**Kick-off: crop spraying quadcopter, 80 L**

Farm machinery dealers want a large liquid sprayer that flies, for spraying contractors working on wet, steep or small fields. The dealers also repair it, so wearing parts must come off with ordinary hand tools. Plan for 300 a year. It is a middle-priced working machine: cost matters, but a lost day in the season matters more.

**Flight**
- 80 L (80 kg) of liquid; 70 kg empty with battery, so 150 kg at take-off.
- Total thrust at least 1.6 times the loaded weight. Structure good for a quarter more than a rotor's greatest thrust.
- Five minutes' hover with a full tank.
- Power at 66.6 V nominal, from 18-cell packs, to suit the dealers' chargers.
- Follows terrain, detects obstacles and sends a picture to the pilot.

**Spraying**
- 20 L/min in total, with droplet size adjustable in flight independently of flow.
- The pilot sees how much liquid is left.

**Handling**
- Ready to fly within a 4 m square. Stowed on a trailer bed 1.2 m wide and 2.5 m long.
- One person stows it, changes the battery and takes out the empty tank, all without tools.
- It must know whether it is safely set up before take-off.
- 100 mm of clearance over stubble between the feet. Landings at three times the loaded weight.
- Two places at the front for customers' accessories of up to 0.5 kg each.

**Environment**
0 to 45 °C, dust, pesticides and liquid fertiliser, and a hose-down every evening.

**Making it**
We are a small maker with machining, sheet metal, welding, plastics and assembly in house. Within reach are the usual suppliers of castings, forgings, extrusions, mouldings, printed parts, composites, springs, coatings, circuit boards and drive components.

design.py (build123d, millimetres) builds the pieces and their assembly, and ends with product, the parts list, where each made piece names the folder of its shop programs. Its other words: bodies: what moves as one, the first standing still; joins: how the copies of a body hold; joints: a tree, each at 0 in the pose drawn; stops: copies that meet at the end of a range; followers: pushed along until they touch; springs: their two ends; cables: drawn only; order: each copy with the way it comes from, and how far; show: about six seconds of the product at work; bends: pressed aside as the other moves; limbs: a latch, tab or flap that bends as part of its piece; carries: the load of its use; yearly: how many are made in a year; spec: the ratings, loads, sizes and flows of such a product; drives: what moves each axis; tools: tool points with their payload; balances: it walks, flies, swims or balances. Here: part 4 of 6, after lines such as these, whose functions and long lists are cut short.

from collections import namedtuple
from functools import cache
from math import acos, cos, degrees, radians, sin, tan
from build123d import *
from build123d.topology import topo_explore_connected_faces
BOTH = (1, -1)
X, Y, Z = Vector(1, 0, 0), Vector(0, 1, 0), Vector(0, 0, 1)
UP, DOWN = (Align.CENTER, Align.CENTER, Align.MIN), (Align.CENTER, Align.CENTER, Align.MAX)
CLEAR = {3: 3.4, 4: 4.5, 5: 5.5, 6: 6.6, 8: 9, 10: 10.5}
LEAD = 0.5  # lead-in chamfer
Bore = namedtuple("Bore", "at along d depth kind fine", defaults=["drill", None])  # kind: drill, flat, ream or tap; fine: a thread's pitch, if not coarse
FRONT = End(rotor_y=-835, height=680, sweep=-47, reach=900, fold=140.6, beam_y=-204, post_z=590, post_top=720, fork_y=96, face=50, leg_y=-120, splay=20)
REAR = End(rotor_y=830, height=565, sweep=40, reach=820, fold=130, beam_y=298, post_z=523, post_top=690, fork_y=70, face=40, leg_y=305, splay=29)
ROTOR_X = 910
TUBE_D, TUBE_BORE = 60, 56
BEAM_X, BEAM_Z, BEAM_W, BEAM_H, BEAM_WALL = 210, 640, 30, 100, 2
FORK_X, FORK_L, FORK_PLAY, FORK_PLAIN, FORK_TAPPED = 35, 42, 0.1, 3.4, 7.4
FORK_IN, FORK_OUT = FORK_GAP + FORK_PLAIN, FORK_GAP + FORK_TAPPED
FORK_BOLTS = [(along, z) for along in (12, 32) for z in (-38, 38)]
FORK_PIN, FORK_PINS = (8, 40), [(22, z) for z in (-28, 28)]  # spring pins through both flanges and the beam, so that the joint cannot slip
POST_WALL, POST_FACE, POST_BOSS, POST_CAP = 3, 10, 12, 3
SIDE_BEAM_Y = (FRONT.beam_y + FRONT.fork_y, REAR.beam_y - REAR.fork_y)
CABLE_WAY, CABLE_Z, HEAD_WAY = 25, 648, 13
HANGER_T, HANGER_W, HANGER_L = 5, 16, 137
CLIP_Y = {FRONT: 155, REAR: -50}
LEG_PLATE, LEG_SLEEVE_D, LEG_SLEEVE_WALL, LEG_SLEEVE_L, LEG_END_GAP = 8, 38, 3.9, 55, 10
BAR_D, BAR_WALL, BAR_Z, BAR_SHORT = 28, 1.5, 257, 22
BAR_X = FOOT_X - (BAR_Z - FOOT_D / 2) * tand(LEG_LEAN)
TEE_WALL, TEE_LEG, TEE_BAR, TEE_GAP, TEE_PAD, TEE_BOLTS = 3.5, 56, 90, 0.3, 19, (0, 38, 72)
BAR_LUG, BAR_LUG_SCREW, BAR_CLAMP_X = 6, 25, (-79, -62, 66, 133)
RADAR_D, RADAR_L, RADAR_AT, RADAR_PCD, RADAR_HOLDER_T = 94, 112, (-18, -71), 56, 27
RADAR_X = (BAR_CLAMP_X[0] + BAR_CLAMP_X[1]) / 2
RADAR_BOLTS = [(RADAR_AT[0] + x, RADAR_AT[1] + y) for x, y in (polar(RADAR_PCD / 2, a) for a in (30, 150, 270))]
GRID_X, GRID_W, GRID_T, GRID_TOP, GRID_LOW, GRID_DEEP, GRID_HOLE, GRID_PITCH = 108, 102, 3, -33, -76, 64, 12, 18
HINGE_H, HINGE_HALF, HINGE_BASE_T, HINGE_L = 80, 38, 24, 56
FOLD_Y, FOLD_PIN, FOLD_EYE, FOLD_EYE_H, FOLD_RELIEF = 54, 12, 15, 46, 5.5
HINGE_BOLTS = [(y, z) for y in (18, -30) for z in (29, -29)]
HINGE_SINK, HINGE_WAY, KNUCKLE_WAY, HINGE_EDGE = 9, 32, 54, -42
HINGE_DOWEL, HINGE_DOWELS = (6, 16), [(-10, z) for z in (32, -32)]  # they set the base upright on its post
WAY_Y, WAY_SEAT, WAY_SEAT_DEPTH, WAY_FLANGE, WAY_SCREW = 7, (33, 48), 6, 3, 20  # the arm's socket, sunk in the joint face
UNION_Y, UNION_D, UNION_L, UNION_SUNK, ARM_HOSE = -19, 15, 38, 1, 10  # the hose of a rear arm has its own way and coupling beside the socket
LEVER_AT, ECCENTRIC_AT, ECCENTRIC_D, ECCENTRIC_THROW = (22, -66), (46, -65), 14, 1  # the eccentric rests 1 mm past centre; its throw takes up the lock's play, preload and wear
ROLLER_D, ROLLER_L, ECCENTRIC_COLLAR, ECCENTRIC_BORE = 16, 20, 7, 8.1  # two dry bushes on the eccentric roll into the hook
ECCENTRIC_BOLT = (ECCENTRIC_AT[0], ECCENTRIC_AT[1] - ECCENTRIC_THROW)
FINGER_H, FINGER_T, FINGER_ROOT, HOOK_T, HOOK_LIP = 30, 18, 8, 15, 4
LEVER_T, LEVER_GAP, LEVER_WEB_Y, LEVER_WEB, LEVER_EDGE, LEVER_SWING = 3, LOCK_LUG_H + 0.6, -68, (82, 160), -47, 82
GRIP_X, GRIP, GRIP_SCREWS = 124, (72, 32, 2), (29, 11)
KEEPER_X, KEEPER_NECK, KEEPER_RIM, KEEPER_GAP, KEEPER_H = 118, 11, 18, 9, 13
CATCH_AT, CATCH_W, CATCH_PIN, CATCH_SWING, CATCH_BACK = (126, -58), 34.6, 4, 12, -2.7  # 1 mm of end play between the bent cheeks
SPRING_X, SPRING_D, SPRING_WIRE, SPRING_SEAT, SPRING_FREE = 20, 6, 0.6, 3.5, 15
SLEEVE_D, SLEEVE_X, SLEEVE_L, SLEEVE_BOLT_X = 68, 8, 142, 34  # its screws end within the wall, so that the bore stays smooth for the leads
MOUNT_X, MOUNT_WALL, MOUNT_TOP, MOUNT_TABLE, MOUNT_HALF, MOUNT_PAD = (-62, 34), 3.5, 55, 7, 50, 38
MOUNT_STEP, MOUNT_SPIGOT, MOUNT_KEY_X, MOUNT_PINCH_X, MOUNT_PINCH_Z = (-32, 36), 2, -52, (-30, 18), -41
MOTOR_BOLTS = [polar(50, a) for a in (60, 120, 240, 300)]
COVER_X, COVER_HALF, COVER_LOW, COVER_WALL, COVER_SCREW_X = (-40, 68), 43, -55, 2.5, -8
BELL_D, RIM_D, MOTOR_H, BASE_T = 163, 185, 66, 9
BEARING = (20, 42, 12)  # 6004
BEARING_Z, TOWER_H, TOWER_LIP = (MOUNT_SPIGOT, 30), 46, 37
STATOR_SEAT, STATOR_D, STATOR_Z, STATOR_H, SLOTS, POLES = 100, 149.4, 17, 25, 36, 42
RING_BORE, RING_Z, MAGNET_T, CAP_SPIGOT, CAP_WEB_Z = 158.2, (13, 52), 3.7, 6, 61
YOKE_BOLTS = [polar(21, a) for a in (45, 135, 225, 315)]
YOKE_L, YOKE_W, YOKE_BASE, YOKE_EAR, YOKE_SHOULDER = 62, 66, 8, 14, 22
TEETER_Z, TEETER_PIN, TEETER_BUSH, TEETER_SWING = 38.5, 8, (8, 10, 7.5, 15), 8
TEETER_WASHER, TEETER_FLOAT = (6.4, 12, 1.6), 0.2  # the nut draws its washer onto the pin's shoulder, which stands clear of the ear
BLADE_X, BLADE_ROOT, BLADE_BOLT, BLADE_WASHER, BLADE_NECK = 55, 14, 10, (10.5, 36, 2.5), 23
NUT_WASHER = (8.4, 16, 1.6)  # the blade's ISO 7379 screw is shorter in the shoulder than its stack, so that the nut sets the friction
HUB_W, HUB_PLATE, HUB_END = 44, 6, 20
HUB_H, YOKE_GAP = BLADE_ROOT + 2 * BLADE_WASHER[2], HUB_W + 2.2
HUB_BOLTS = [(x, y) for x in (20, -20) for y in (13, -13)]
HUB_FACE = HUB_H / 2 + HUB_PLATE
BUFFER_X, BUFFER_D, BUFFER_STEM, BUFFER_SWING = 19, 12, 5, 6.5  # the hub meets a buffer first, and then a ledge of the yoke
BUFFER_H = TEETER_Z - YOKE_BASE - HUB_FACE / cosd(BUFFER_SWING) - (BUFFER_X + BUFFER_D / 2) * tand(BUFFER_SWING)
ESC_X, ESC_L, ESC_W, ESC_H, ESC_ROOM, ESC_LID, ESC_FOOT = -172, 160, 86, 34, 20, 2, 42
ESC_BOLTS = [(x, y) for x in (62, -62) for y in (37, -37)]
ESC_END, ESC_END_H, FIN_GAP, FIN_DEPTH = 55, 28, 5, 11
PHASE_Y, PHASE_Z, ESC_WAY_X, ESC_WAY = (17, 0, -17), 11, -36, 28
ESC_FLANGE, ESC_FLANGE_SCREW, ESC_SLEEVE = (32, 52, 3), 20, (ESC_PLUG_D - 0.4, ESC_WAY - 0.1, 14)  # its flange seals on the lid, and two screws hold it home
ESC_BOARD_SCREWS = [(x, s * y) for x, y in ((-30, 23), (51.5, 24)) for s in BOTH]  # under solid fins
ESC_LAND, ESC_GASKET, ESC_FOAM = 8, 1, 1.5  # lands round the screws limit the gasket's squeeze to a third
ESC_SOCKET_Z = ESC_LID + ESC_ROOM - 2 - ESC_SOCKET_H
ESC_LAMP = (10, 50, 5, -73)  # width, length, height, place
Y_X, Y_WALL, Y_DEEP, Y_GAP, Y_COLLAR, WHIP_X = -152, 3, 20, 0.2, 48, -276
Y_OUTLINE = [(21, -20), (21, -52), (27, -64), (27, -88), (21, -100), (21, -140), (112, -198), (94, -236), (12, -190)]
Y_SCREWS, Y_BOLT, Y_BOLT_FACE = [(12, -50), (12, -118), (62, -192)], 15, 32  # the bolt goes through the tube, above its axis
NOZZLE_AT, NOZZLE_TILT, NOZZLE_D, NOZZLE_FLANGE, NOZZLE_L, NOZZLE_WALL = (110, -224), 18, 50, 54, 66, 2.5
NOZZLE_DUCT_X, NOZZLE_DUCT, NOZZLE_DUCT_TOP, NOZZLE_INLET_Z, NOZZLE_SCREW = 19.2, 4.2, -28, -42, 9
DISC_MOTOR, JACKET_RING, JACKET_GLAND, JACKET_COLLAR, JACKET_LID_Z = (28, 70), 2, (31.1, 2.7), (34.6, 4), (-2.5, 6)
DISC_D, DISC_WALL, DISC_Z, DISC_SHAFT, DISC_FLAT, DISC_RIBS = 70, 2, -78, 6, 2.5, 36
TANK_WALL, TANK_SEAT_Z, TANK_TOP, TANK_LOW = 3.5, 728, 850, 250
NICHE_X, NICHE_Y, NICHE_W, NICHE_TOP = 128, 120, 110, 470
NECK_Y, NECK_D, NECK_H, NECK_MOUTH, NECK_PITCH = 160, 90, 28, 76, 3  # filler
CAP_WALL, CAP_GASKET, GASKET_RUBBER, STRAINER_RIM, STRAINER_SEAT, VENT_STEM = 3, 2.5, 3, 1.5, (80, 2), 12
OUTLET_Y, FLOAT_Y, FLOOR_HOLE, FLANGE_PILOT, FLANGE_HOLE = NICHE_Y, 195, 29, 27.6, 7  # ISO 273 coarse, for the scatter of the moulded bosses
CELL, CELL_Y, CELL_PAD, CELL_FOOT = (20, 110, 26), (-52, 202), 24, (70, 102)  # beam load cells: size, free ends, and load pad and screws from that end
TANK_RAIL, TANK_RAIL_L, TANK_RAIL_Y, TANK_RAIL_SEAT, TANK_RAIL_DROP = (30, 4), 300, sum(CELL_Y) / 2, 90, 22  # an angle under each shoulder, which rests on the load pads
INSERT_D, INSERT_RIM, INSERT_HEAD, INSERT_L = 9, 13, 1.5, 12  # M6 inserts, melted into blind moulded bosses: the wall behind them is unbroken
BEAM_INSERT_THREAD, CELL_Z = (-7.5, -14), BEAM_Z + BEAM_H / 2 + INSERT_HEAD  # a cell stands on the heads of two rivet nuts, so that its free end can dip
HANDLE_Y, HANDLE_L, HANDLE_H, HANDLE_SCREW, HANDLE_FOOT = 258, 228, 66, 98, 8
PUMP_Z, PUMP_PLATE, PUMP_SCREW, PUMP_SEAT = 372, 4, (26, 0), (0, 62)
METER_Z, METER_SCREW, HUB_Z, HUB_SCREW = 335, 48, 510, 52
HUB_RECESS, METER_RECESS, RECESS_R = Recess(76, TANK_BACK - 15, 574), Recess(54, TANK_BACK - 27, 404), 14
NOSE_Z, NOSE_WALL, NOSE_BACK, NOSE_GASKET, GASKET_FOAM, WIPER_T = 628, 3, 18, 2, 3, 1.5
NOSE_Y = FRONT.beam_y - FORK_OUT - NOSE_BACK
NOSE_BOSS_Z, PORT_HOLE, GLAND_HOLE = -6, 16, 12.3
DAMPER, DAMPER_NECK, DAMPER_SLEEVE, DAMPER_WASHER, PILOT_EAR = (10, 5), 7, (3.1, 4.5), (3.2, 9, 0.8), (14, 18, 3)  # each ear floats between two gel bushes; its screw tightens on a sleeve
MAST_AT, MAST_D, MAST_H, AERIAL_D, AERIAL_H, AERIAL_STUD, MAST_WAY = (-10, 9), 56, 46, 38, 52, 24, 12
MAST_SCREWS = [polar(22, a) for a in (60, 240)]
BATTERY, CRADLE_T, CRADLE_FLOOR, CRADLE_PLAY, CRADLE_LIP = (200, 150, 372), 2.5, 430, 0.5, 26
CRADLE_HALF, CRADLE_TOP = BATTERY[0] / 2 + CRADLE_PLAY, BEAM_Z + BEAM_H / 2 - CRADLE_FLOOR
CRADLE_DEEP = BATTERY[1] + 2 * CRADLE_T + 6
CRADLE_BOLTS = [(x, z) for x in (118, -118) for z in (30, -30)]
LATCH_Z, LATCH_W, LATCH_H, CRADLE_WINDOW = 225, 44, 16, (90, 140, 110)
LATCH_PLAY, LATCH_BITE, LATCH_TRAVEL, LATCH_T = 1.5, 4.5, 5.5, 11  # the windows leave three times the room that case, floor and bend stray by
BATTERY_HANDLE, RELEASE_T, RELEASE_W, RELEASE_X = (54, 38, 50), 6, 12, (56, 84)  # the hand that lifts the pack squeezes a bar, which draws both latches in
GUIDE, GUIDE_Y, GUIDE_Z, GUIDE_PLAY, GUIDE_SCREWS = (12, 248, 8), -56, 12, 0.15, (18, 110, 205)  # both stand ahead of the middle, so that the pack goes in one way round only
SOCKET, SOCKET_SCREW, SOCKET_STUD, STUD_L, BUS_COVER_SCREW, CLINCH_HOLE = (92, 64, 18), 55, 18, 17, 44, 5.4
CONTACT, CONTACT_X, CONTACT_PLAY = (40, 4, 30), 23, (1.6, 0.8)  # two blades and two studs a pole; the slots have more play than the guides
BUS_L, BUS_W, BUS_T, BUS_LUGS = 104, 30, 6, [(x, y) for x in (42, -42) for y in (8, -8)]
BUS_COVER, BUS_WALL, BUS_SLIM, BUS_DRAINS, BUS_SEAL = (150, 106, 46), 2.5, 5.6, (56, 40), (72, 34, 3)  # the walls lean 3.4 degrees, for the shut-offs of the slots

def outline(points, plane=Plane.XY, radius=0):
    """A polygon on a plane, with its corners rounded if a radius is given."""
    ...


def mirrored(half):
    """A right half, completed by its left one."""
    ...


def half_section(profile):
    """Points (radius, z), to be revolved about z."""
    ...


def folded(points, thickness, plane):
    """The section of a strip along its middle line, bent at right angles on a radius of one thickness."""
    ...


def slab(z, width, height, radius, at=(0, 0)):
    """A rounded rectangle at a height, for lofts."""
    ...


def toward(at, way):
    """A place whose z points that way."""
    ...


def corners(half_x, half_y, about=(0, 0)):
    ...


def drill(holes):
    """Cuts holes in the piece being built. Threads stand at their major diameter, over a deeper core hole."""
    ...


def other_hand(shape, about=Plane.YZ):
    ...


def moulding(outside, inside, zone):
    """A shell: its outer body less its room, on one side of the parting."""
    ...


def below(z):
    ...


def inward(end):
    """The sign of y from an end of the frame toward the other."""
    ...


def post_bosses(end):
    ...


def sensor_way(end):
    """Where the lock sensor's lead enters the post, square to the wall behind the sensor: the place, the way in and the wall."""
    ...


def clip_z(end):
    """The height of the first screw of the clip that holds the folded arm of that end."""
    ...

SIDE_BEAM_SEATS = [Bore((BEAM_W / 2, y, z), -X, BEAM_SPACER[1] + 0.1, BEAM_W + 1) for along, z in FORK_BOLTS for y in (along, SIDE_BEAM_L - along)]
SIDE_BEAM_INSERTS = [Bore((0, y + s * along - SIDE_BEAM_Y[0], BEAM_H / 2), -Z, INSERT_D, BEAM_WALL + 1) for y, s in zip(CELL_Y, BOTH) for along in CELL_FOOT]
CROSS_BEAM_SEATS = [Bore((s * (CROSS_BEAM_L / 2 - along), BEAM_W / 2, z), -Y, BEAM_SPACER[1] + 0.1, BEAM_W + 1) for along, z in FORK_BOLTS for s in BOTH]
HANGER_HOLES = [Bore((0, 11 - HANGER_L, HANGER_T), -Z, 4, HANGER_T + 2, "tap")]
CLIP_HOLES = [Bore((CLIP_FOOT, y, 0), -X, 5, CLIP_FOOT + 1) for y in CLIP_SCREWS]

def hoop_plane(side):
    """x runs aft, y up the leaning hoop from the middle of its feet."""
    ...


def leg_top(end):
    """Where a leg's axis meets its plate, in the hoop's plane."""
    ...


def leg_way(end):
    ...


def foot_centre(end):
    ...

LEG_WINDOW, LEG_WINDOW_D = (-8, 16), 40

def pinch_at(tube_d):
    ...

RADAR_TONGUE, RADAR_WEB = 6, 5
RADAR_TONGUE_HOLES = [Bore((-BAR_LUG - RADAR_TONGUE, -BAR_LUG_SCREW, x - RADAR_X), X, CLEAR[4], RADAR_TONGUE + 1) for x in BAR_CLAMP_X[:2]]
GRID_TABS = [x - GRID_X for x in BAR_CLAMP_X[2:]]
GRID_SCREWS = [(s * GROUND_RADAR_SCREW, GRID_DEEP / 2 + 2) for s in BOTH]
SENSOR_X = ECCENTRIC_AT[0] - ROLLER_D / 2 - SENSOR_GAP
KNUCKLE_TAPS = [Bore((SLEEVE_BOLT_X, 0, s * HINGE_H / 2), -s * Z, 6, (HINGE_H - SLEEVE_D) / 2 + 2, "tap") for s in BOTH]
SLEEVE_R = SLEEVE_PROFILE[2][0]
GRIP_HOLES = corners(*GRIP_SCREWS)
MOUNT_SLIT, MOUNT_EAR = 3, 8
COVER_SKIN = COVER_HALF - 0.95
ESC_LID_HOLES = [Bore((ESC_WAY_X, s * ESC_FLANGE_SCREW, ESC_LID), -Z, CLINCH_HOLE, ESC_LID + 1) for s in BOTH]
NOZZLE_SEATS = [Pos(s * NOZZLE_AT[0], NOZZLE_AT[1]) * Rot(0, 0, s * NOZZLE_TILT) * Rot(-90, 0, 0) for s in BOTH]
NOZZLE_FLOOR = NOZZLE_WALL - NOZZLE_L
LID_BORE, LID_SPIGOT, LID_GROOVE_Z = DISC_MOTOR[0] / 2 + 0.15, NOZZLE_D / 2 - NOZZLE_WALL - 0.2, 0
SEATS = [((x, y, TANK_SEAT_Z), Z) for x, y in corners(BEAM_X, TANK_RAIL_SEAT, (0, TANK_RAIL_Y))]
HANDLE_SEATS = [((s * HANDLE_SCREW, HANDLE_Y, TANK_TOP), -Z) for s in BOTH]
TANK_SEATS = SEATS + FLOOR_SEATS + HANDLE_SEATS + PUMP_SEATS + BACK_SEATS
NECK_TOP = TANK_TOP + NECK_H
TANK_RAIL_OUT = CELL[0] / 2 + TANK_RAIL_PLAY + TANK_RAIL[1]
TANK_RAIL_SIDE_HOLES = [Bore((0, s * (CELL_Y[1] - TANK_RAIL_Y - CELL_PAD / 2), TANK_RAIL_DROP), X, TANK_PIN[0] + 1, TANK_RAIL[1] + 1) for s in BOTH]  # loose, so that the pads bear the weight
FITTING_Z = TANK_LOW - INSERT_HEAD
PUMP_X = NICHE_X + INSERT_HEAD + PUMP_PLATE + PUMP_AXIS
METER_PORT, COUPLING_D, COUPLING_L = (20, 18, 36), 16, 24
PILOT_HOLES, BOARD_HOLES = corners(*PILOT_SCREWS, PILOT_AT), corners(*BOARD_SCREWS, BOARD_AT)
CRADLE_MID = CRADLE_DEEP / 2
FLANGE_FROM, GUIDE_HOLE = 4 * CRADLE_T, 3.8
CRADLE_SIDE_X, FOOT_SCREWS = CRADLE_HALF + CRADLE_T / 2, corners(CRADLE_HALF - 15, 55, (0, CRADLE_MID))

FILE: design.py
@cache
def make_right_cradle_side():
    """A foot in under the floor, a flange out to the beam, and a lip in behind the battery."""
    t, side = CRADLE_T, CRADLE_SIDE_X
    with BuildPart() as cheek:
        extrude(folded([(side, CRADLE_TOP), (side, -1.5 * t), (side - CRADLE_LIP, -1.5 * t)], t, Plane.XZ.offset(-2 * t - 1)), 4 * t + 2 - CRADLE_DEEP)
        line = [(side + CRADLE_LIP, t / 2), (side, t / 2), (side, CRADLE_DEEP - t / 2), (side - CRADLE_LIP, CRADLE_DEEP - t / 2)]
        extrude(folded(line, t, Plane.XY.offset(FLANGE_FROM)), CRADLE_TOP - FLANGE_FROM, dir=Z)
        with Locations((side, CRADLE_MID, LATCH_Z)):
            Box(2 * t, LATCH_W, LATCH_H, mode=Mode.SUBTRACT)
        with BuildSketch(Plane.YZ.offset(side)):
            with Locations((CRADLE_MID, CRADLE_WINDOW[2])):
                RectangleRounded(*CRADLE_WINDOW[:2], 20)
        extrude(amount=t, both=True, mode=Mode.SUBTRACT)
        drill([Bore((x, 0, BEAM_Z + z - CRADLE_FLOOR), Y, CLEAR[6], t, "flat") for x, z in CRADLE_BOLTS if x > 0] + [Bore((x, y, -t), -Z, CLEAR[4], t, "flat") for x, y in FOOT_SCREWS if x > 0])
        drill([Bore((CRADLE_HALF, CRADLE_MID + GUIDE_Y, GUIDE_Z + z), X, GUIDE_HOLE, t, "flat") for z in GUIDE_SCREWS])
    return cheek.part


def make_left_cradle_side():
    return other_hand(make_right_cradle_side())


GUIDE_PILOTS = [Bore((0, z, 0), Z, 2.8, GUIDE[2] + 1) for z in GUIDE_SCREWS]


def make_battery_guide():
    """A rail with a pointed top, which takes the pack's load fore and aft; y is up."""
    w, length, t = GUIDE
    with BuildPart() as guide:
        extrude(outline(mirrored([(w / 2, 0), (w / 2, length - 25), (2, length)])), t)
        drill(GUIDE_PILOTS)
    return guide.part


CRADLE_HOLES = [Bore((0, CRADLE_MID + s * BUS_COVER_SCREW, 0), -Z, CLINCH_HOLE, CRADLE_T + 1) for s in BOTH]


def make_cradle_floor():
    with BuildPart() as floor:
        with BuildSketch():
            with Locations((0, CRADLE_MID)):
                RectangleRounded(2 * (CRADLE_HALF - CRADLE_T), BATTERY[1], 5)
                Rectangle(SOCKET[0] + 1, SOCKET[1] + 1, mode=Mode.SUBTRACT)
            with Locations(*FOOT_SCREWS, *mirrored([(SOCKET_SCREW, CRADLE_MID)])):
                Circle(CLEAR[4] / 2, mode=Mode.SUBTRACT)
        extrude(amount=-CRADLE_T)
        drill(CRADLE_HOLES)
    return floor.part


SOCKET_FLANGE, STUD_PAD, BLADES = 4, 2, corners(CONTACT_X, SOCKET_STUD)


def make_battery_socket():
    with BuildPart() as socket:
        Box(*SOCKET[:2], SOCKET[2] - STUD_PAD, align=DOWN)
        extrude(slab(0, 2 * SOCKET_SCREW + 12, SOCKET[1] + 6, 5), SOCKET_FLANGE)
        with Locations(*BLADES):
            Box(*CONTACT, align=UP)
            Cylinder(11, SOCKET[2], align=DOWN)
            Cylinder(4, SOCKET[2] + STUD_L, align=DOWN)
        chamfer(socket.edges().group_by(Axis.Z)[-1], 3 * LEAD)
        drill([Bore((s * SOCKET_SCREW, 0, 0), Z, CLEAR[4], SOCKET_FLANGE, "flat") for s in BOTH])
    return socket.part

def make_battery():
    w, d, h = BATTERY
    with BuildPart() as pack:
        extrude(slab(0, w, d, 10), h)
        chamfer(pack.edges().group_by(Axis.Z)[0], 3)
        with BuildSketch(Plane.XY.offset(30)):  # ribbed case
            with GridLocations(22, d, 8, 2):
                Rectangle(5, 6)
        extrude(amount=h - 80, mode=Mode.SUBTRACT)
        Box(2 * SOCKET_SCREW + 14, 2 * BUS_COVER_SCREW + 10, 9, align=UP, mode=Mode.SUBTRACT)
        with Locations((w / 2, 0), (-w / 2, 0)):  # it stands on a plinth between the cradle's screws
            Box(42, d, 3, align=UP, mode=Mode.SUBTRACT)
        with Locations(*BLADES):
            Box(CONTACT[0] + CONTACT_PLAY[0], CONTACT[1] + CONTACT_PLAY[1], CONTACT[2] + 1, align=UP, mode=Mode.SUBTRACT)
            with Locations(*[(0, s * (CONTACT[1] / 2 + 1), CONTACT[2] - 10) for s in BOTH]):
                Box(CONTACT[0] - 6, 2, 12)
        half = GUIDE[0] / 2 + GUIDE_PLAY
        for s in BOTH:  # grooves for the guides, with flared mouths
            groove = [(GUIDE_Y + y, z) for y, z in mirrored([(half + 5, 0), (half, 20), (half, CRADLE_TOP + 5)])]
            extrude(outline(groove, Plane.YZ.offset(s * CRADLE_HALF)), GUIDE[2] + 1, both=True, mode=Mode.SUBTRACT)
        opening, inside, outside = BATTERY_HANDLE
        extrude(outline(mirrored([(opening + 21, h), (opening + 12, h + outside)]), Plane.XZ), 13, both=True)
        with Locations((0, 0, h)):
            Box(2 * opening, 30, inside, align=UP, mode=Mode.SUBTRACT)
        for lift in (0, LATCH_TRAVEL):
            extrude(outline([(x, z + lift) for x, z in release_outline(0.2)], Plane.XZ), RELEASE_W / 2 + 0.2, both=True, mode=Mode.SUBTRACT)
        with Locations(*[(s * w / 2, 0, LATCH_TOP + 0.1) for s in BOTH]):
            Box(w - 2 * (LATCH_TAIL - LATCH_TRAVEL), LATCH_W - 3.8, LATCH_T + 0.2, align=DOWN, mode=Mode.SUBTRACT)
    return pack.part


LATCH_TOP, LATCH_TAIL = LATCH_Z + LATCH_H / 2 - LATCH_PLAY, RELEASE_X[1] - 12
LATCH_CAM = [(RELEASE_X[1], LATCH_TOP - 4), (LATCH_TAIL, LATCH_TOP - 16)]


def release_outline(play=0):
    """The bar under the handle, and two legs that end in cams of 45 degrees."""
    (post, leg), t, h = RELEASE_X, RELEASE_T, BATTERY[2]
    bar, foot = h + BATTERY_HANDLE[1] - LATCH_TRAVEL, LATCH_CAM[1][1] - t
    inner = [(post, bar - t), (post, h - 16), (leg, h - 16), *LATCH_CAM, (LATCH_TAIL, foot)]
    outer = [(leg + t, foot), (leg + t, h - 16 + t), (post + t, h - 16 + t), (post + t, bar)]
    return mirrored([(x - play, z) for x, z in inner] + [(x + play, z) for x, z in outer])


def make_battery_release():
    with BuildPart() as release:
        extrude(outline(release_outline(), Plane.XZ), RELEASE_W / 2, both=True)
    return release.part


def make_battery_latch():
    """A spring in the pack pushes it out; the cradle's rim pushes it in by its ramp."""
    tip, low, far = CRADLE_HALF + LATCH_BITE, LATCH_TOP - LATCH_T, RELEASE_X[1] + RELEASE_T + LATCH_TRAVEL + 0.3
    with BuildPart() as latch:
        extrude(outline([(LATCH_TAIL, LATCH_TOP), (LATCH_TAIL, low), (tip - LATCH_TRAVEL, low), (tip, LATCH_TOP - 1), (tip, LATCH_TOP)], Plane.XZ), LATCH_W / 2 - 2, both=True)
        extrude(outline([(RELEASE_X[1], LATCH_TOP), *LATCH_CAM, (far, LATCH_CAM[1][1]), (far, LATCH_TOP)], Plane.XZ), RELEASE_W / 2 + 0.2, both=True, mode=Mode.SUBTRACT)
    return latch.part


BUS_HOLES = [Bore((x, y, BUS_T), -Z, 6, BUS_T + 2, "tap") for x, y in BUS_LUGS]


def make_bus_bar():
    with BuildPart() as bar:
        with BuildSketch():
            RectangleRounded(BUS_L, BUS_W, 3)
            with Locations((CONTACT_X, 0), (-CONTACT_X, 0)):
                Circle(CLEAR[8] / 2, mode=Mode.SUBTRACT)
        extrude(amount=BUS_T)
        drill(BUS_HOLES)
    return bar.part


LUG_L, LUG_T, LUG_R = 30, 2, 4.5


def make_cable_lug():
    """Tube lug for 16 mm2; its barrel points to +x."""
    with BuildPart() as lug:
        with BuildSketch():
            with Locations((4, 0)):
                SlotOverall(20, 12)
            Circle(3.2, mode=Mode.SUBTRACT)
        extrude(amount=LUG_T)
        with Locations(toward((12, 0, LUG_R), X)):
            Cylinder(LUG_R, LUG_L - 12, align=UP)
    return lug.part


BUS_LEADS = [s * SOCKET_STUD + y for s in BOTH for _, y in BUS_LUGS[:2]]
BUS_LEAD_Z = CRADLE_T - SOCKET[2] - BUS_T - LUG_R  # from the cover's rim


def bus_box(wall):
    w, d, h = BUS_COVER
    with BuildPart() as box:
        loft([slab(z, w - 2 * wall - slim, d - 2 * wall - slim, 10 - wall) for z, slim in ((wall - h, BUS_SLIM), (1 + wall, 0))], ruled=True)
        fillet(box.edges().group_by(Axis.Z)[0], 5 - wall)
    return box.part


@cache
def bus_cover_outside():
    with BuildPart() as cover:
        add(bus_box(0))
        with Locations(*[(0, s * BUS_COVER_SCREW, -BUS_WALL) for s in BOTH]):
            Cone(5.2, 4.5, BUS_COVER[2], align=DOWN, mode=Mode.SUBTRACT)
            Cylinder(CLEAR[4] / 2, BUS_WALL + 1, align=UP, mode=Mode.SUBTRACT)
        with Locations(*[(x, y, -BUS_COVER[2]) for x, y in corners(*BUS_DRAINS)]):
            Cylinder(2.5, BUS_WALL + 1, align=UP, mode=Mode.SUBTRACT)
    return cover.part


@cache
def bus_cover_inside():
    with BuildPart() as room:
        add(bus_box(BUS_WALL))
        with Locations(*[(0, s * BUS_COVER_SCREW, 0) for s in BOTH]):
            Cone(7.4, 6.7, BUS_COVER[2], align=DOWN, mode=Mode.SUBTRACT)
        for middle in BUS_LEADS:  # the leads leave by slots too narrow for a finger
            extrude(outline([(middle + y, z) for y, z in mirrored([(4.7, BUS_LEAD_Z - 5), (5.3, 2)])], Plane.YZ), BUS_COVER[0] / 2 + 3, both=True)
        with BuildSketch(Plane.XY.offset(-BUS_COVER[2])):  # a rib behind each bar between the slots
            with GridLocations(BUS_COVER[0] - 8, SOCKET_STUD, 2, 3):
                Rectangle(16, 2.6)
        extrude(amount=BUS_COVER[2] + 4, taper=0.6, mode=Mode.SUBTRACT)
        with BuildSketch(Plane.XY.offset(-BUS_COVER[2])):  # a wall between plus and minus, up to the socket
            Rectangle(BUS_COVER[0] - 16, 1.8)
        extrude(amount=BUS_COVER[2] + CRADLE_T - SOCKET[2] - 0.5, taper=0.6, mode=Mode.SUBTRACT)
    return room.part


def make_bus_cover():
    return moulding(bus_cover_outside(), bus_cover_inside(), below(0))


def make_bus_seal():
    """Foam over the cover's slots, slit from above for the leads; y = 0 at their height."""
    w, h, t = BUS_SEAL
    with BuildPart() as seal:
        with BuildSketch():
            with Locations((0, -BUS_LEAD_Z - CRADLE_T - 1 - h / 2)):
                RectangleRounded(w, h, 3)
            with Locations(*[(x, 0) for x in BUS_LEADS]):
                Circle(3.75, mode=Mode.SUBTRACT)
                Rectangle(1, h, align=(Align.CENTER, Align.MIN), mode=Mode.SUBTRACT)
        extrude(amount=t)
    return seal.part


# ---------------------------------------------------------------- standard parts
def screw(d, length, head, socket):
    """head: its half outline above the bearing face."""
    top = head[-1][1]
    with BuildPart() as part:
        revolve(half_section([(0, -length), (0.4 * d, -length), (d / 2, 0.1 * d - length), (d / 2, 0), *head, (0, top)]), Axis.Z)
        with BuildSketch(Plane.XY.offset(top)):
            RegularPolygon(socket / 2, 6, major_radius=False)
        extrude(amount=-0.55 * top, mode=Mode.SUBTRACT)
    return part.part


def cap_screw(d, length):
    r = {3: 5.5, 4: 7, 5: 8.5, 6: 10, 8: 13}[d] / 2
    return screw(d, length, [(r, 0), (r, 0.9 * d), (0.9 * r, d)], 0.8 * d)


def button_screw(d, length):
    r, h = {3: 5.7, 4: 7.6, 5: 9.5, 6: 10.5, 8: 14, 10: 17.5}[d] / 2, 0.55 * d
    return screw(d, length, [(r, 0), (r, 0.15 * h), (0.88 * r, 0.45 * h), (0.68 * r, 0.78 * h), (0.46 * r, h)], 0.6 * d)


def tapping_screw(d, length):
    r, h = 0.95 * d, 0.83 * d
    return screw(d, length, [(r, 0), (r, 0.55 * h), (0.68 * r, h)], 0.6 * d)


def lock_nut(d):
    flats, steel, height = {4: (7, 3.2, 5), 5: (8, 4.7, 6.2), 6: (10, 5.2, 7), 8: (13, 6.8, 9.2), 10: (16, 8.4, 11.4)}[d]
    with BuildPart() as nut:
        with BuildSketch():
            RegularPolygon(flats / 2, 6, major_radius=False)
        extrude(amount=steel)
        Cylinder(0.44 * flats, height, align=UP)
        Cylinder(d / 2, height, align=UP, mode=Mode.SUBTRACT)
    return nut.part


def clinch_nut():
    with BuildPart() as nut:
        revolve(half_section([(2, -0.9), (CLINCH_HOLE / 2, -0.9), (CLINCH_HOLE / 2, 0), (3.95, 0), (3.95, 2), (2, 2)]), Axis.Z)
    return nut.part


SHOULDER_SCREW_D = 10  # shoulder diameter, h8
SHOULDER_SCREW_L = 30  # shoulder length, +0.25 / 0
SHOULDER_SCREW_M = 8  # thread, major diameter
SHOULDER_SCREW_PITCH = 1.25  # thread pitch
SHOULDER_SCREW_B = 13  # thread length below the shoulder, neck included
SHOULDER_SCREW_NECK = 6.25  # neck diameter between thread and shoulder
SHOULDER_SCREW_NECKW = 2.8  # neck length, without thread
SHOULDER_SCREW_RELIEF = 2  # grinding relief under the head, where the shoulder doesn't guide
SHOULDER_SCREW_HEAD = 16  # head diameter
SHOULDER_SCREW_K = 7  # head height
SHOULDER_SCREW_HEX = 5  # hexagon socket, across flats
SHOULDER_SCREW_SOCKET = 4.2  # socket depth


def make_shoulder_screw_screw():
    down = (Align.CENTER, Align.CENTER, Align.MAX)
    with BuildPart() as screw:
        with Locations((0, 0, SHOULDER_SCREW_L + SHOULDER_SCREW_K)):
            Cylinder(SHOULDER_SCREW_HEAD / 2, SHOULDER_SCREW_K, align=down)
        chamfer(screw.edges().group_by(Axis.Z)[-1], 0.04 * SHOULDER_SCREW_HEAD)
        with BuildSketch(Plane.XY.offset(SHOULDER_SCREW_L + SHOULDER_SCREW_K)):
            RegularPolygon(SHOULDER_SCREW_HEX / 2, 6, major_radius=False)
        extrude(amount=-SHOULDER_SCREW_SOCKET, mode=Mode.SUBTRACT)
        with Locations((0, 0, SHOULDER_SCREW_L)):
            Cylinder(0.47 * SHOULDER_SCREW_D, SHOULDER_SCREW_RELIEF, align=down)
        with Locations((0, 0, SHOULDER_SCREW_L - SHOULDER_SCREW_RELIEF)):
            Cylinder(SHOULDER_SCREW_D / 2, SHOULDER_SCREW_L - SHOULDER_SCREW_RELIEF, align=down)  # the ground shoulder
        chamfer(screw.edges().group_by(Axis.Z)[0], 0.03 * SHOULDER_SCREW_D)
        Cylinder(SHOULDER_SCREW_NECK / 2, SHOULDER_SCREW_NECKW, align=down)
        with Locations((0, 0, -SHOULDER_SCREW_NECKW)):
            Cylinder(SHOULDER_SCREW_M / 2, SHOULDER_SCREW_B - SHOULDER_SCREW_NECKW, align=down)  # the thread, at its major diameter
        chamfer(screw.edges().group_by(Axis.Z)[0], 0.6 * SHOULDER_SCREW_PITCH)
    return screw.part


def ring(bore, outside, height):
    with BuildPart() as part:
        Cylinder(outside / 2, height, align=UP)
        Cylinder(bore / 2, height, align=UP, mode=Mode.SUBTRACT)
    return part.part


def dowel(d, length):
    r, c = d / 2, d / 10
    with BuildPart() as pin:
        revolve(half_section([(0, 0), (r - c, 0), (r, c), (r, length - c), (r - c, length), (0, length)]), Axis.Z)
    return pin.part


def spring_pin(d, length):
    """ISO 8752, as fitted."""
    wall = 1.5
    with BuildPart() as pin:
        Cylinder(d / 2, length, align=DOWN)
        chamfer(pin.edges().filter_by(GeomType.CIRCLE), wall / 2)
        Cylinder(d / 2 - wall, length, align=DOWN, mode=Mode.SUBTRACT)
        with Locations((0, -d / 2, 0)):
            Box(1, d, length, align=DOWN, mode=Mode.SUBTRACT)
    return pin.part


def cable_gland():
    """M12 x 1.5, shut on a lead of 5 mm; z = 0 on the wall."""
    with BuildPart() as gland:
        revolve(half_section([(0, -8), (6, -8), (6, 0), (7.5, 0), (7.5, 5), (8.3, 5), (8.3, 17), (5, 22), (0, 22)]), Axis.Z)
        with BuildSketch():
            RegularPolygon(7.5, 6, major_radius=False)
        extrude(amount=3.5)
        Cylinder(2.55, 60, mode=Mode.SUBTRACT)
    return gland.part


def gland_nut():
    with BuildPart() as nut:
        with BuildSketch():
            RegularPolygon(9, 6, major_radius=False)
            Circle(6, mode=Mode.SUBTRACT)
        extrude(amount=5)
    return nut.part


def flanged_bush(bore, outside, length, flange):
    with BuildPart() as bush:
        revolve(half_section([(bore / 2, 1), (flange / 2, 1), (flange / 2, 0), (outside / 2, 0), (outside / 2, 1 - length), (bore / 2, 1 - length)]), Axis.Z)
    return bush.part


def make_teeter_buffer():
    with BuildPart() as buffer:
        Cylinder(BUFFER_D / 2, BUFFER_H, align=UP)
        Cylinder(BUFFER_STEM / 2, YOKE_BASE - 2, align=DOWN)
    return buffer.part


def grommet(hole, bore, flange, wall=3):
    """z = 0 under its flange."""
    r = hole / 2
    with BuildPart() as grommet:
        revolve(half_section([(bore / 2, -2), (flange / 2, -2), (flange / 2, 0), (r, 0), (r, wall), (r + 0.4, wall), (r - 0.4, wall + 2), (bore / 2, wall + 2)]), Axis.Z)
    return grommet.part


# ---------------------------------------------------------------- where each copy stands
CORNERS = [(FRONT, 1), (FRONT, -1), (REAR, 1), (REAR, -1)]
ARMS = ["front right", "front left", "rear right", "rear left"]
PROPELLER_POSE = [(223, 1.5), (-39, 2), (-54, 6), (183, 0)]
HAND = [side * inward(end) for end, side in CORNERS]  # 1: the fold pin is on the arm's left, and the rotor turns anticlockwise
OVER = Rot(180, 0, 0)
MOTORS = [Pos(side * ROTOR_X, end.rotor_y, end.height) * Rot(0, 0, 90 - side * (90 - end.sweep)) for end, side in CORNERS]
ROOTS = [at * Pos(-end.reach, 0, 0) for at, (end, _) in zip(MOTORS, CORNERS)]
HINGES = [at if hand > 0 else at * OVER for at, hand in zip(ROOTS, HAND)]
TIPS = [at if hand > 0 else at * OVER for at, hand in zip(MOTORS, HAND)]
CASES = [at * Plane((ESC_X, -ESC_FOOT, 0), X, -Y).location for at in TIPS]
BASES = [at * Pos(0, 0, MOUNT_TOP) for at in MOTORS]
ROTORS = [Pos(at.position) * Rot(0, 0, heading) for at, (heading, _) in zip(BASES, PROPELLER_POSE)]
YOKES = [at * Pos(0, 0, MOTOR_H) for at in ROTORS]
HUBS = [at * Pos(0, 0, TEETER_Z) * Rot(0, -rise, 0) for at, (_, rise) in zip(YOKES, PROPELLER_POSE)]
BLADE_SEATS = [Rot(0, 0, turn) * Pos(BLADE_X, 0, 0) for turn in (0, 180)]
Y_HALVES = [at * Plane((Y_X, 0, 0), s * X, -s * Y).location for at in MOTORS[2:] for s in BOTH]
NOZZLES = [at * seat * Rot(0, 0, turn) for at in Y_HALVES[::2] for seat, turn in zip(NOZZLE_SEATS, (0, 180))]
NOSE = Plane((0, NOSE_Y, NOSE_Z), X, -Y).location
POD = NOSE * Pos(0, 0, NOSE_GASKET)
CRADLE = Pos(0, REAR.beam_y + BEAM_W / 2, CRADLE_FLOOR)
BAY = CRADLE * Pos(0, CRADLE_MID, 0)
BUS_BARS = [BAY * Pos(0, s * SOCKET_STUD, -SOCKET[2]) * OVER for s in BOTH]
BUS_LEAN = BUS_SLIM / 2 / (BUS_COVER[2] + 1)
GUIDES = [BAY * Plane((s * CRADLE_HALF, GUIDE_Y, GUIDE_Z), -s * Y, -s * X).location for s in BOTH]
CELLS = [Pos(side * BEAM_X, y, CELL_Z) * Rot(0, 0, turn) for side in BOTH for y, turn in zip(CELL_Y, (0, 180))]
TANK_RAILS = [Plane((s * (BEAM_X + TANK_RAIL_OUT), TANK_RAIL_Y, TANK_SEAT_Z), -s * X, -Z).location for s in BOTH]
FITTINGS = [Pos(0, y, FITTING_Z) for y in (OUTLET_Y, FLOAT_Y)]
WAYS = [at * Plane((-WAY_SEAT_DEPTH, WAY_Y, 0), Y, X).location for at in HINGES]
GRIPS = [at * Plane((GRIP_X, LEVER_WEB_Y - LEVER_T, 0), X, -Y).location for at in HINGES]
PUMPS = [Pos(s * PUMP_X, NICHE_Y, PUMP_Z) * Rot(0, 0, 90 - s * 90) for s in BOTH]
PUMP_PLATES = [Plane((s * (NICHE_X + INSERT_HEAD), NICHE_Y, PUMP_Z), s * Y, s * X).location for s in BOTH]
METER, SPRAY_HUB = (Plane((0, recess.y + INSERT_HEAD, z), x_way, Y).location for recess, z, x_way in ((METER_RECESS, METER_Z, -X), (HUB_RECESS, HUB_Z, Z)))
COUPLINGS = [METER * toward((-s * METER_PORT[0], METER_PORT[2], METER_PORT[1]), Y) for s in BOTH]
FILLER = Pos(0, NECK_Y, NECK_TOP)
SIDE_BEAMS, CROSS_BEAMS = [Pos(s * BEAM_X, SIDE_BEAM_Y[0], BEAM_Z) for s in BOTH], [Pos(0, end.beam_y, BEAM_Z) for end in (FRONT, REAR)]


def every(frames, *places):
    """These places in each of the frames."""
    return [frame * (place if isinstance(place, Location) else Pos(*place)) for frame in frames for place in places]


def at_post(end, side, x, y, z):
    return Vector(side * (BEAM_X + x), end.beam_y + inward(end) * y, z)


def post_plate(end, side, z, thickness):
    """A flat plate with a post's outline, turned over where the post is of the other hand."""
    hand = side * inward(end)
    return Plane(at_post(end, side, 0, 0, z + thickness * (hand < 0)), side * X, hand * Z).location


def leg_axis(end, side):
    plane = hoop_plane(side)
    top = plane.from_local_coords(leg_top(end))
    return top, plane.from_local_coords(leg_top(end) + leg_way(end)) - top


def leg_sleeve_place(end, side):
    top, up = leg_axis(end, side)
    return Plane(top, up * up.Z - Z, up).location


def tee_place(end, side):
    top, up = leg_axis(end, side)
    return Plane(top + up * ((BAR_Z - top.Z) / up.Z), -side * X, (-side * X).cross(up)).location


def clip_place(end, side):
    return Plane((side * (BEAM_X + BEAM_W / 2), CLIP_Y[end], clip_z(end)), side * X, side * inward(end) * Y).location


def sensor_port(end, side):
    """Its z points into the post."""
    at, along, _ = sensor_way(end)
    return toward(at_post(end, side, at.X, at.Y, end.height), (side * along.X, inward(end) * along.Y, 0))


def fork_bolt(end, side, along, z, spacer=0):
    return toward(at_post(end, side, -FORK_X - along, FORK_IN + spacer, BEAM_Z + z), inward(end) * Y)


TEES = [tee_place(*corner) for corner in CORNERS]
TEE_FACES = [at if side > 0 else at * OVER for at, (_, side) in zip(TEES, CORNERS)]
BAR_Y = TEES[0].position.Y
BAR_CLAMPS = [Plane((x, BAR_Y, BAR_Z), Y, X).location for x in BAR_CLAMP_X]
RADAR = Plane((RADAR_X, BAR_Y, BAR_Z), Y, X).location
GRID = Pos(GRID_X, BAR_Y - BAR_LUG, BAR_Z)
CLIPS = [clip_place(*corner) for corner in CORNERS]
HANGERS = [Plane(at_post(FRONT, s, -FORK_X - FORK_BOLTS[2][0], FORK_IN + HANGER_T * (s > 0), BEAM_Z + FORK_BOLTS[0][1]), s * X, -s * Y).location for s in BOTH]
MASTS = [Pos(at_post(FRONT, s, *MAST_AT, FRONT.post_top + POST_CAP)) for s in BOTH]
ESC_CLAMPS = every(TIPS, *[Plane((ESC_X + x, 0, 0), Z, -X).location for x, y in ESC_BOLTS if y > 0])
PHASE_PLUGS = every(CASES, *[toward((ESC_L / 2, y, ESC_LID + PHASE_Z), X) for y in PHASE_Y])
LUGS = every(BUS_BARS, *[Pos(x, y, BUS_T) * Rot(0, 0, 180 * (x < 0)) for x, y in BUS_LUGS])
CHEEK = LEVER_GAP / 2 + LEVER_T
DAMPERS = every([NOSE], *[(x, y, NOSE_BOSS_Z + DAMPER_WASHER[2]) for x, y in PILOT_HOLES])

PLACES = {
    "Front right post": [Pos(at_post(FRONT, 1, 0, 0, FRONT.post_z))],
    "Front left post": [Pos(at_post(FRONT, -1, 0, 0, FRONT.post_z))],
    "Rear right post": [Pos(at_post(REAR, 1, 0, 0, REAR.post_z)) * Rot(0, 0, 180)],
    "Rear left post": [Pos(at_post(REAR, -1, 0, 0, REAR.post_z)) * Rot(0, 0, 180)],
    "Side beam": SIDE_BEAMS,
    "Cross beam": CROSS_BEAMS,
    "Beam spacer": every(SIDE_BEAMS, *[toward(hole.at, hole.along) for hole in SIDE_BEAM_SEATS]) + every(CROSS_BEAMS, *[toward(hole.at, hole.along) for hole in CROSS_BEAM_SEATS]),
    "Beam bolt": [toward(at_post(end, s, FORK_IN, end.fork_y + along, BEAM_Z + z), s * X) for end, s in CORNERS for along, z in FORK_BOLTS]
    + [fork_bolt(end, s, along, z) for end, s in CORNERS for along, z in FORK_BOLTS if end is REAR or z > 0],
    "Beam pin": [place for end, s in CORNERS for along, z in FORK_PINS
                 for place in (toward(at_post(end, s, FORK_IN - LEAD, end.fork_y + along, BEAM_Z + z), s * X), fork_bolt(end, s, along, z, -LEAD))],
    "Beam insert": every(SIDE_BEAMS, *[hole.at for hole in SIDE_BEAM_INSERTS]),
    "Cable bush": [toward(at_post(end, s, 0, end.fork_y - POST_WALL, CABLE_Z), inward(end) * Y) for end, s in CORNERS],
    "Hanger": HANGERS,
    "Hanger bolt": [fork_bolt(FRONT, s, along, z, HANGER_T) for s in BOTH for along, z in FORK_BOLTS if z < 0],
    "Hanger tip screw": [toward(at_post(FRONT, s, -FORK_X - FORK_BOLTS[2][0], FORK_IN, BEAM_Z + FORK_BOLTS[0][1] + HANGER_HOLES[0].at[1]), -Y) for s in BOTH],
    "Front cap": [post_plate(FRONT, s, FRONT.post_top, POST_CAP) for s in BOTH],
    "Rear cap": [post_plate(REAR, s, REAR.post_top, POST_CAP) for s in BOTH],
    "Cap screw": [Pos(at_post(end, s, x, y, end.post_top + POST_CAP)) for end, s in CORNERS for x, y in post_bosses(end)[1:]],
    "Mast grommet": every(MASTS, OVER),
    "Antenna mast": [at * Rot(0, 0, 60 * (s < 0)) for at, s in zip(MASTS, BOTH)],
    "Mast screw": [Pos(at_post(FRONT, s, MAST_AT[0] + x, MAST_AT[1] + y, FRONT.post_top)) * OVER for s in BOTH for x, y in MAST_SCREWS],
    "RTK antenna": every(MASTS, (0, 0, MAST_H)),
    "Arm clip": CLIPS,
    "Clip screw": every(CLIPS, *[toward(hole.at, X) for hole in CLIP_HOLES]),
    "Landing hoop": [hoop_plane(s).location for s in BOTH],
    "Leg sleeve": [leg_sleeve_place(FRONT, s) for s in BOTH],
    "Rear leg sleeve": [leg_sleeve_place(REAR, s) for s in BOTH],
    "Front leg plate": [post_plate(FRONT, s, FRONT.post_z - LEG_PLATE, LEG_PLATE) for s in BOTH],
    "Rear leg plate": [post_plate(REAR, s, REAR.post_z - LEG_PLATE, LEG_PLATE) for s in BOTH],
    "Leg screw": [Pos(at_post(end, s, x, y, end.post_z - LEG_PLATE)) * OVER for end, s in CORNERS for x, y in post_bosses(end)],
    "Leg grommet": [Pos(at_post(REAR, s, *LEG_WINDOW, REAR.post_z - LEG_PLATE)) for s in BOTH],
    "Foot": [hoop_plane(s).location * Pos(foot_centre(end)) for end, s in CORNERS],
    "Crossbar": [Pos(-BAR_X, 0, 0) * at for at in TEES[::2]],
    "Tee half A": TEES,
    "Tee half B": TEES,
    "Tee bolt": every(TEE_FACES, *[Pos(x, 0, -TEE_PAD) * OVER for x in TEE_BOLTS]),
    "Tee nut": every(TEE_FACES, *[(x, 0, TEE_PAD) for x in TEE_BOLTS]),
    "Bar clamp": BAR_CLAMPS,
    "Bar clamp screw": every(BAR_CLAMPS, toward(pinch_at(BAR_D), -X)),
    "Radar holder": [RADAR],
    "Radar holder screw": every([RADAR], *[toward(hole.at, -X) for hole in RADAR_TONGUE_HOLES]),
    "Obstacle radar": every([RADAR], (*RADAR_AT, RADAR_HOLDER_T / 2)),
    "Obstacle radar screw": every([RADAR], *[Pos(x, y, RADAR_HOLDER_T / 2 - RADAR_WEB) * OVER for x, y in RADAR_BOLTS]),
    "Radar bracket": [GRID],
    "Radar bracket screw": every([GRID], *[toward((x, -GRID_T, -BAR_LUG_SCREW), -Y) for x in GRID_TABS]),
    "Terrain radar": every([GRID], (0, GRID_SCREWS[0][1], GRID_LOW)),
    "Terrain radar screw": every([GRID], *[(x, y, GRID_LOW + GRID_T) for x, y in GRID_SCREWS]),

    "Hinge dowel": every(HINGES, *[toward((-HINGE_BASE_T - HINGE_DOWEL[1] / 2, y, z), X) for y, z in HINGE_DOWELS]),
    "Sensor lead sleeve": [sensor_port(*corner) for corner in CORNERS],
    "Hinge base": HINGES,
    "Hinge base screw": every(HINGES, *[toward((-HINGE_SINK, y, z), X) for y, z in HINGE_BOLTS]),
    "Fold bush": every(HINGES, *[toward((0, FOLD_Y, s * FOLD_EYE_H / 2), s * Z) for s in BOTH]),
    "Lock sensor": every(HINGES, toward((SENSOR_X, ECCENTRIC_AT[1], 0), X)),
    "Hose union": every(HINGES[2:], toward((-UNION_SUNK, UNION_Y, 0), X)),
    "Arm socket": WAYS,
    "Arm socket screw": every(WAYS, *[(0, s * WAY_SCREW, WAY_FLANGE) for s in BOTH]),
    "Arm plug": WAYS,
    "Hinge knuckle": HINGES,
    "Knuckle liner": every(HINGES, toward((0, 0, 0), X)),
    "Fold pin": [at * Pos(0, hand * FOLD_Y, HINGE_H / 2) for at, hand in zip(ROOTS, HAND)],
    "Fold nut": [at * Pos(0, hand * FOLD_Y, -HINGE_H / 2) * OVER for at, hand in zip(ROOTS, HAND)],
    "Arm sleeve": every(HINGES, Plane((SLEEVE_X, 0, 0), Z, X).location),
    "Front arm tube": HINGES[:2],
    "Right arm tube": HINGES[2:3],
    "Left arm tube": HINGES[3:],
    "Sleeve bolt": every(HINGES, *[toward(hole.at, -hole.along) for hole in KNUCKLE_TAPS]),
    "Keeper": every(HINGES, toward((KEEPER_X, -SLEEVE_R, 0), -Y)),
    "Keeper bolt": every(HINGES, toward((KEEPER_X, -SLEEVE_R - KEEPER_H, 0), -Y)),
    "Lever pin": every(HINGES, *[toward((*LEVER_AT, s * (FINGER_H / 2 + LEAD)), s * Z) for s in BOTH]),
    "Lock lever": every(HINGES, LEVER_AT),
    "Lock eccentric": every(HINGES, (*ECCENTRIC_AT, -LEVER_GAP / 2)),
    "Lock roller": every(HINGES, *[(*ECCENTRIC_AT, 0.2 - LEVER_GAP / 2 + n * (ROLLER_L + 0.1)) for n in range(2)]),
    "Eccentric bolt": [at * Pos(ECCENTRIC_BOLT[0], hand * ECCENTRIC_BOLT[1], CHEEK) for at, hand in zip(ROOTS, HAND)],
    "Eccentric nut": [at * Pos(ECCENTRIC_BOLT[0], hand * ECCENTRIC_BOLT[1], -CHEEK) * OVER for at, hand in zip(ROOTS, HAND)],
    "Safety catch": every(HINGES, CATCH_AT),
    "Catch pin": every(HINGES, (*CATCH_AT, -27.5)),
    "Catch spacer": every(HINGES, *[toward((*CATCH_AT, s * CATCH_W / 2), s * Z) for s in BOTH]),
    "Catch spring": every(HINGES, toward((CATCH_AT[0] + SPRING_X, LEVER_WEB_Y, 0), Y)),
    "Spring seat screw": every(HINGES, toward((CATCH_AT[0] + SPRING_X, LEVER_WEB_Y - LEVER_T, 0), -Y)),
    "Lever grip": GRIPS,
    "Lever grip screw": every(GRIPS, *[(x, y, GRIP[2]) for x, y in GRIP_HOLES]),

    "Controller clamp": ESC_CLAMPS,
    "Controller clamp screw": every(ESC_CLAMPS, toward(pinch_at(TUBE_D), -X)),
    "Controller sleeve": every(CASES, (ESC_WAY_X, 0, -ESC_FLANGE[2] - ESC_SLEEVE[2])),
    "Controller plug": every(CASES, (ESC_WAY_X, 0, ESC_SOCKET_Z)),
    "Controller plug screw": every(CASES, *[Pos(ESC_WAY_X, s * ESC_FLANGE_SCREW, -ESC_FLANGE[2]) * OVER for s in BOTH]),
    "Controller lid insert": every(CASES, *[hole.at for hole in ESC_LID_HOLES]),

    "Controller board screw": every(CASES, *[Pos(x, y, ESC_LID + ESC_ROOM - 2) * OVER for x, y in ESC_BOARD_SCREWS]),
    "Controller lid": CASES,
    "Controller gasket": every(CASES, (0, 0, ESC_LID + (ESC_GASKET - ESC_FOAM) / 2)),
    "Controller case": every(CASES, (0, 0, ESC_LID)),
    "Controller board": every(CASES, (0, 0, ESC_LID + ESC_ROOM)),
    "Controller lamp": every(CASES, (ESC_LAMP[3], 0, ESC_LID + ESC_END_H)),
    "Controller screw": every(CASES, *[(x, y, ESC_LID + ESC_END_H) for x, y in ESC_BOLTS]),
    "Phase plug": PHASE_PLUGS,
    "Phase boot": PHASE_PLUGS,
    "Motor mount": MOTORS,
    "Mount key bolt": every(TIPS, toward((MOUNT_KEY_X, -MOUNT_PAD, 0), -Y)),
    "Mount key nut": every(TIPS, toward((MOUNT_KEY_X, MOUNT_PAD, 0), Y)),
    "Mount pinch screw": every(MOTORS, *[toward((x, MOUNT_SLIT / 2 + MOUNT_EAR, MOUNT_PINCH_Z), Y) for x in MOUNT_PINCH_X]),
    "Motor cover": MOTORS,
    "Motor cover screw": every(MOTORS, *[toward((COVER_SCREW_X, s * COVER_SKIN, 0), s * Y) for s in BOTH]),
    "Motor base": BASES,
    "Motor screw": every(BASES, *[Pos(x, y, -MOUNT_TABLE) * OVER for x, y in MOTOR_BOLTS]),
    "Stator": every(BASES, (0, 0, STATOR_Z)),
    "Bearing outer ring": every(BASES, *[(0, 0, z) for z in BEARING_Z]),
    "Bearing inner ring": every(ROTORS, *[(0, 0, z) for z in BEARING_Z]),
    "Outer spacer": every(BASES, (0, 0, BEARING_Z[0] + BEARING[2])),
    "Inner spacer": every(ROTORS, (0, 0, BEARING_Z[0] + BEARING[2])),
    "Motor shaft": ROTORS,
    "Shaft washer": every(ROTORS, Pos(0, 0, BEARING_Z[0]) * OVER),
    "Shaft screw": every(ROTORS, Pos(0, 0, BEARING_Z[0] - 2) * OVER),
    "Rotor cap": ROTORS,
    "Rotor ring": every(ROTORS, (0, 0, RING_Z[0])),
    "Magnet set": every(ROTORS, (0, 0, STATOR_Z)),
    "Hub yoke": YOKES,
    "Yoke screw": every(YOKES, *[(x, y, YOKE_BASE) for x, y in YOKE_BOLTS]),
    "Teeter buffer": every(YOKES, *[(s * BUFFER_X, 0, YOKE_BASE) for s in BOTH]),
    "Teeter pin": every(YOKES, toward((0, YOKE_W / 2, TEETER_Z), Y)),
    "Teeter washer": every(YOKES, toward((0, -YOKE_W / 2 - TEETER_FLOAT, TEETER_Z), -Y)),
    "Teeter nut": every(YOKES, toward((0, -YOKE_W / 2 - TEETER_FLOAT - TEETER_WASHER[2], TEETER_Z), -Y)),
    "Teeter block": HUBS,
    "Teeter bush": every(HUBS, *[toward((0, s * HUB_W / 2, 0), s * Y) for s in BOTH]),
    "Lower hub plate": every(HUBS, (0, 0, -HUB_FACE)),
    "Upper hub plate": every(HUBS, (0, 0, HUB_H / 2)),
    "Hub screw": every(HUBS, *[(x, y, HUB_FACE) for x, y in HUB_BOLTS]),
    "Lower blade washer": every(every(HUBS, *BLADE_SEATS), (0, 0, -HUB_H / 2)),
    "Upper blade washer": every(every(HUBS, *BLADE_SEATS), (0, 0, BLADE_ROOT / 2)),
    "Blade bolt": every(every(HUBS, *BLADE_SEATS), (0, 0, HUB_FACE - SHOULDER_SCREW_L)),
    "Blade nut washer": every(every(HUBS, *BLADE_SEATS), Pos(0, 0, -HUB_FACE) * OVER),
    "Blade nut": every(every(HUBS, *BLADE_SEATS), Pos(0, 0, -HUB_FACE - NUT_WASHER[2]) * OVER),
    "Anticlockwise blade": every([at for at, hand in zip(HUBS, HAND) if hand > 0], *BLADE_SEATS),
    "Clockwise blade": every([at for at, hand in zip(HUBS, HAND) if hand < 0], *BLADE_SEATS),

    "Hose sleeve": every(MOTORS[2:], Pos(Y_X, 0, 5 - TUBE_D / 2) * OVER),
    "Y holder half": Y_HALVES,
    "Y holder bolt": every(Y_HALVES[::3], (0, Y_BOLT, Y_BOLT_FACE)),
    "Y holder nut": every(Y_HALVES[::3], Pos(0, Y_BOLT, -Y_BOLT_FACE) * OVER),
    "Y holder screw": every(Y_HALVES, *[(x, y, 3.2) for x, y in Y_SCREWS]),
    "Check valve": every(Y_HALVES[::2], Plane((0, Y_OUTLINE[-1][1], 0), X, Y).location),
    "Nozzle shell": NOZZLES,
    "Feed ring": every(NOZZLES, (0, 0, -NOZZLE_L)),
    "Jacket lid": NOZZLES,
    "Lid O-ring": every(NOZZLES, (0, 0, LID_GROOVE_Z + JACKET_GLAND[1] / 2)),
    "Floor O-ring": every(NOZZLES, (0, 0, NOZZLE_FLOOR + JACKET_GLAND[1] / 2)),
    "Nozzle elbow": every(NOZZLES, Plane((0.58 - NOZZLE_D / 2, 0, NOZZLE_INLET_Z), Z, -X).location),
    "Disc motor": every(NOZZLES, (0, 0, NOZZLE_FLOOR)),
    "Disc motor rotor": every(NOZZLES, (0, 0, NOZZLE_FLOOR)),
    "Disc motor screw": every(NOZZLES, *[Pos(0, s * NOZZLE_SCREW, -NOZZLE_L) * OVER for s in BOTH]),
    "Spray disc": every(NOZZLES, (0, 0, DISC_Z)),
    "Disc screw": every(NOZZLES, Pos(0, 0, DISC_Z) * OVER),
    "Whip antenna": every(MOTORS[2:], (WHIP_X, 0, -TUBE_D / 2)),

    "Tank": [Pos()],
    "Filler neck": [Pos(0, NECK_Y, TANK_TOP)],
    "Tank insert": [toward(at, -way) for at, way in TANK_SEATS],
    "Load cell": CELLS,
    "Load cell screw": every(CELLS, *[(0, y, CELL[2]) for y in CELL_FOOT]),
    "Tank rail": TANK_RAILS,
    "Tank pin": [rail * toward(hole.at, -X) for rail, s in zip(TANK_RAILS, BOTH) for hole in TANK_RAIL_SIDE_HOLES[::-s]],
    "Tank screw": [Pos(x, y, z - TANK_RAIL[1]) * OVER for (x, y, z), _ in SEATS],
    "Tank handle": [Pos(0, HANDLE_Y, TANK_TOP + INSERT_HEAD)],
    "Handle screw": [Pos(x, y, z + INSERT_HEAD + HANDLE_FOOT) for (x, y, z), _ in HANDLE_SEATS],
    "Strainer": every([FILLER], (0, 0, -STRAINER_SEAT[1])),
    "Cap gasket": [FILLER],
    "Tank cap": every([FILLER], (0, 0, CAP_GASKET)),
    "Cap vent": every([FILLER], (0, 0, CAP_GASKET + CAP_WALL)),
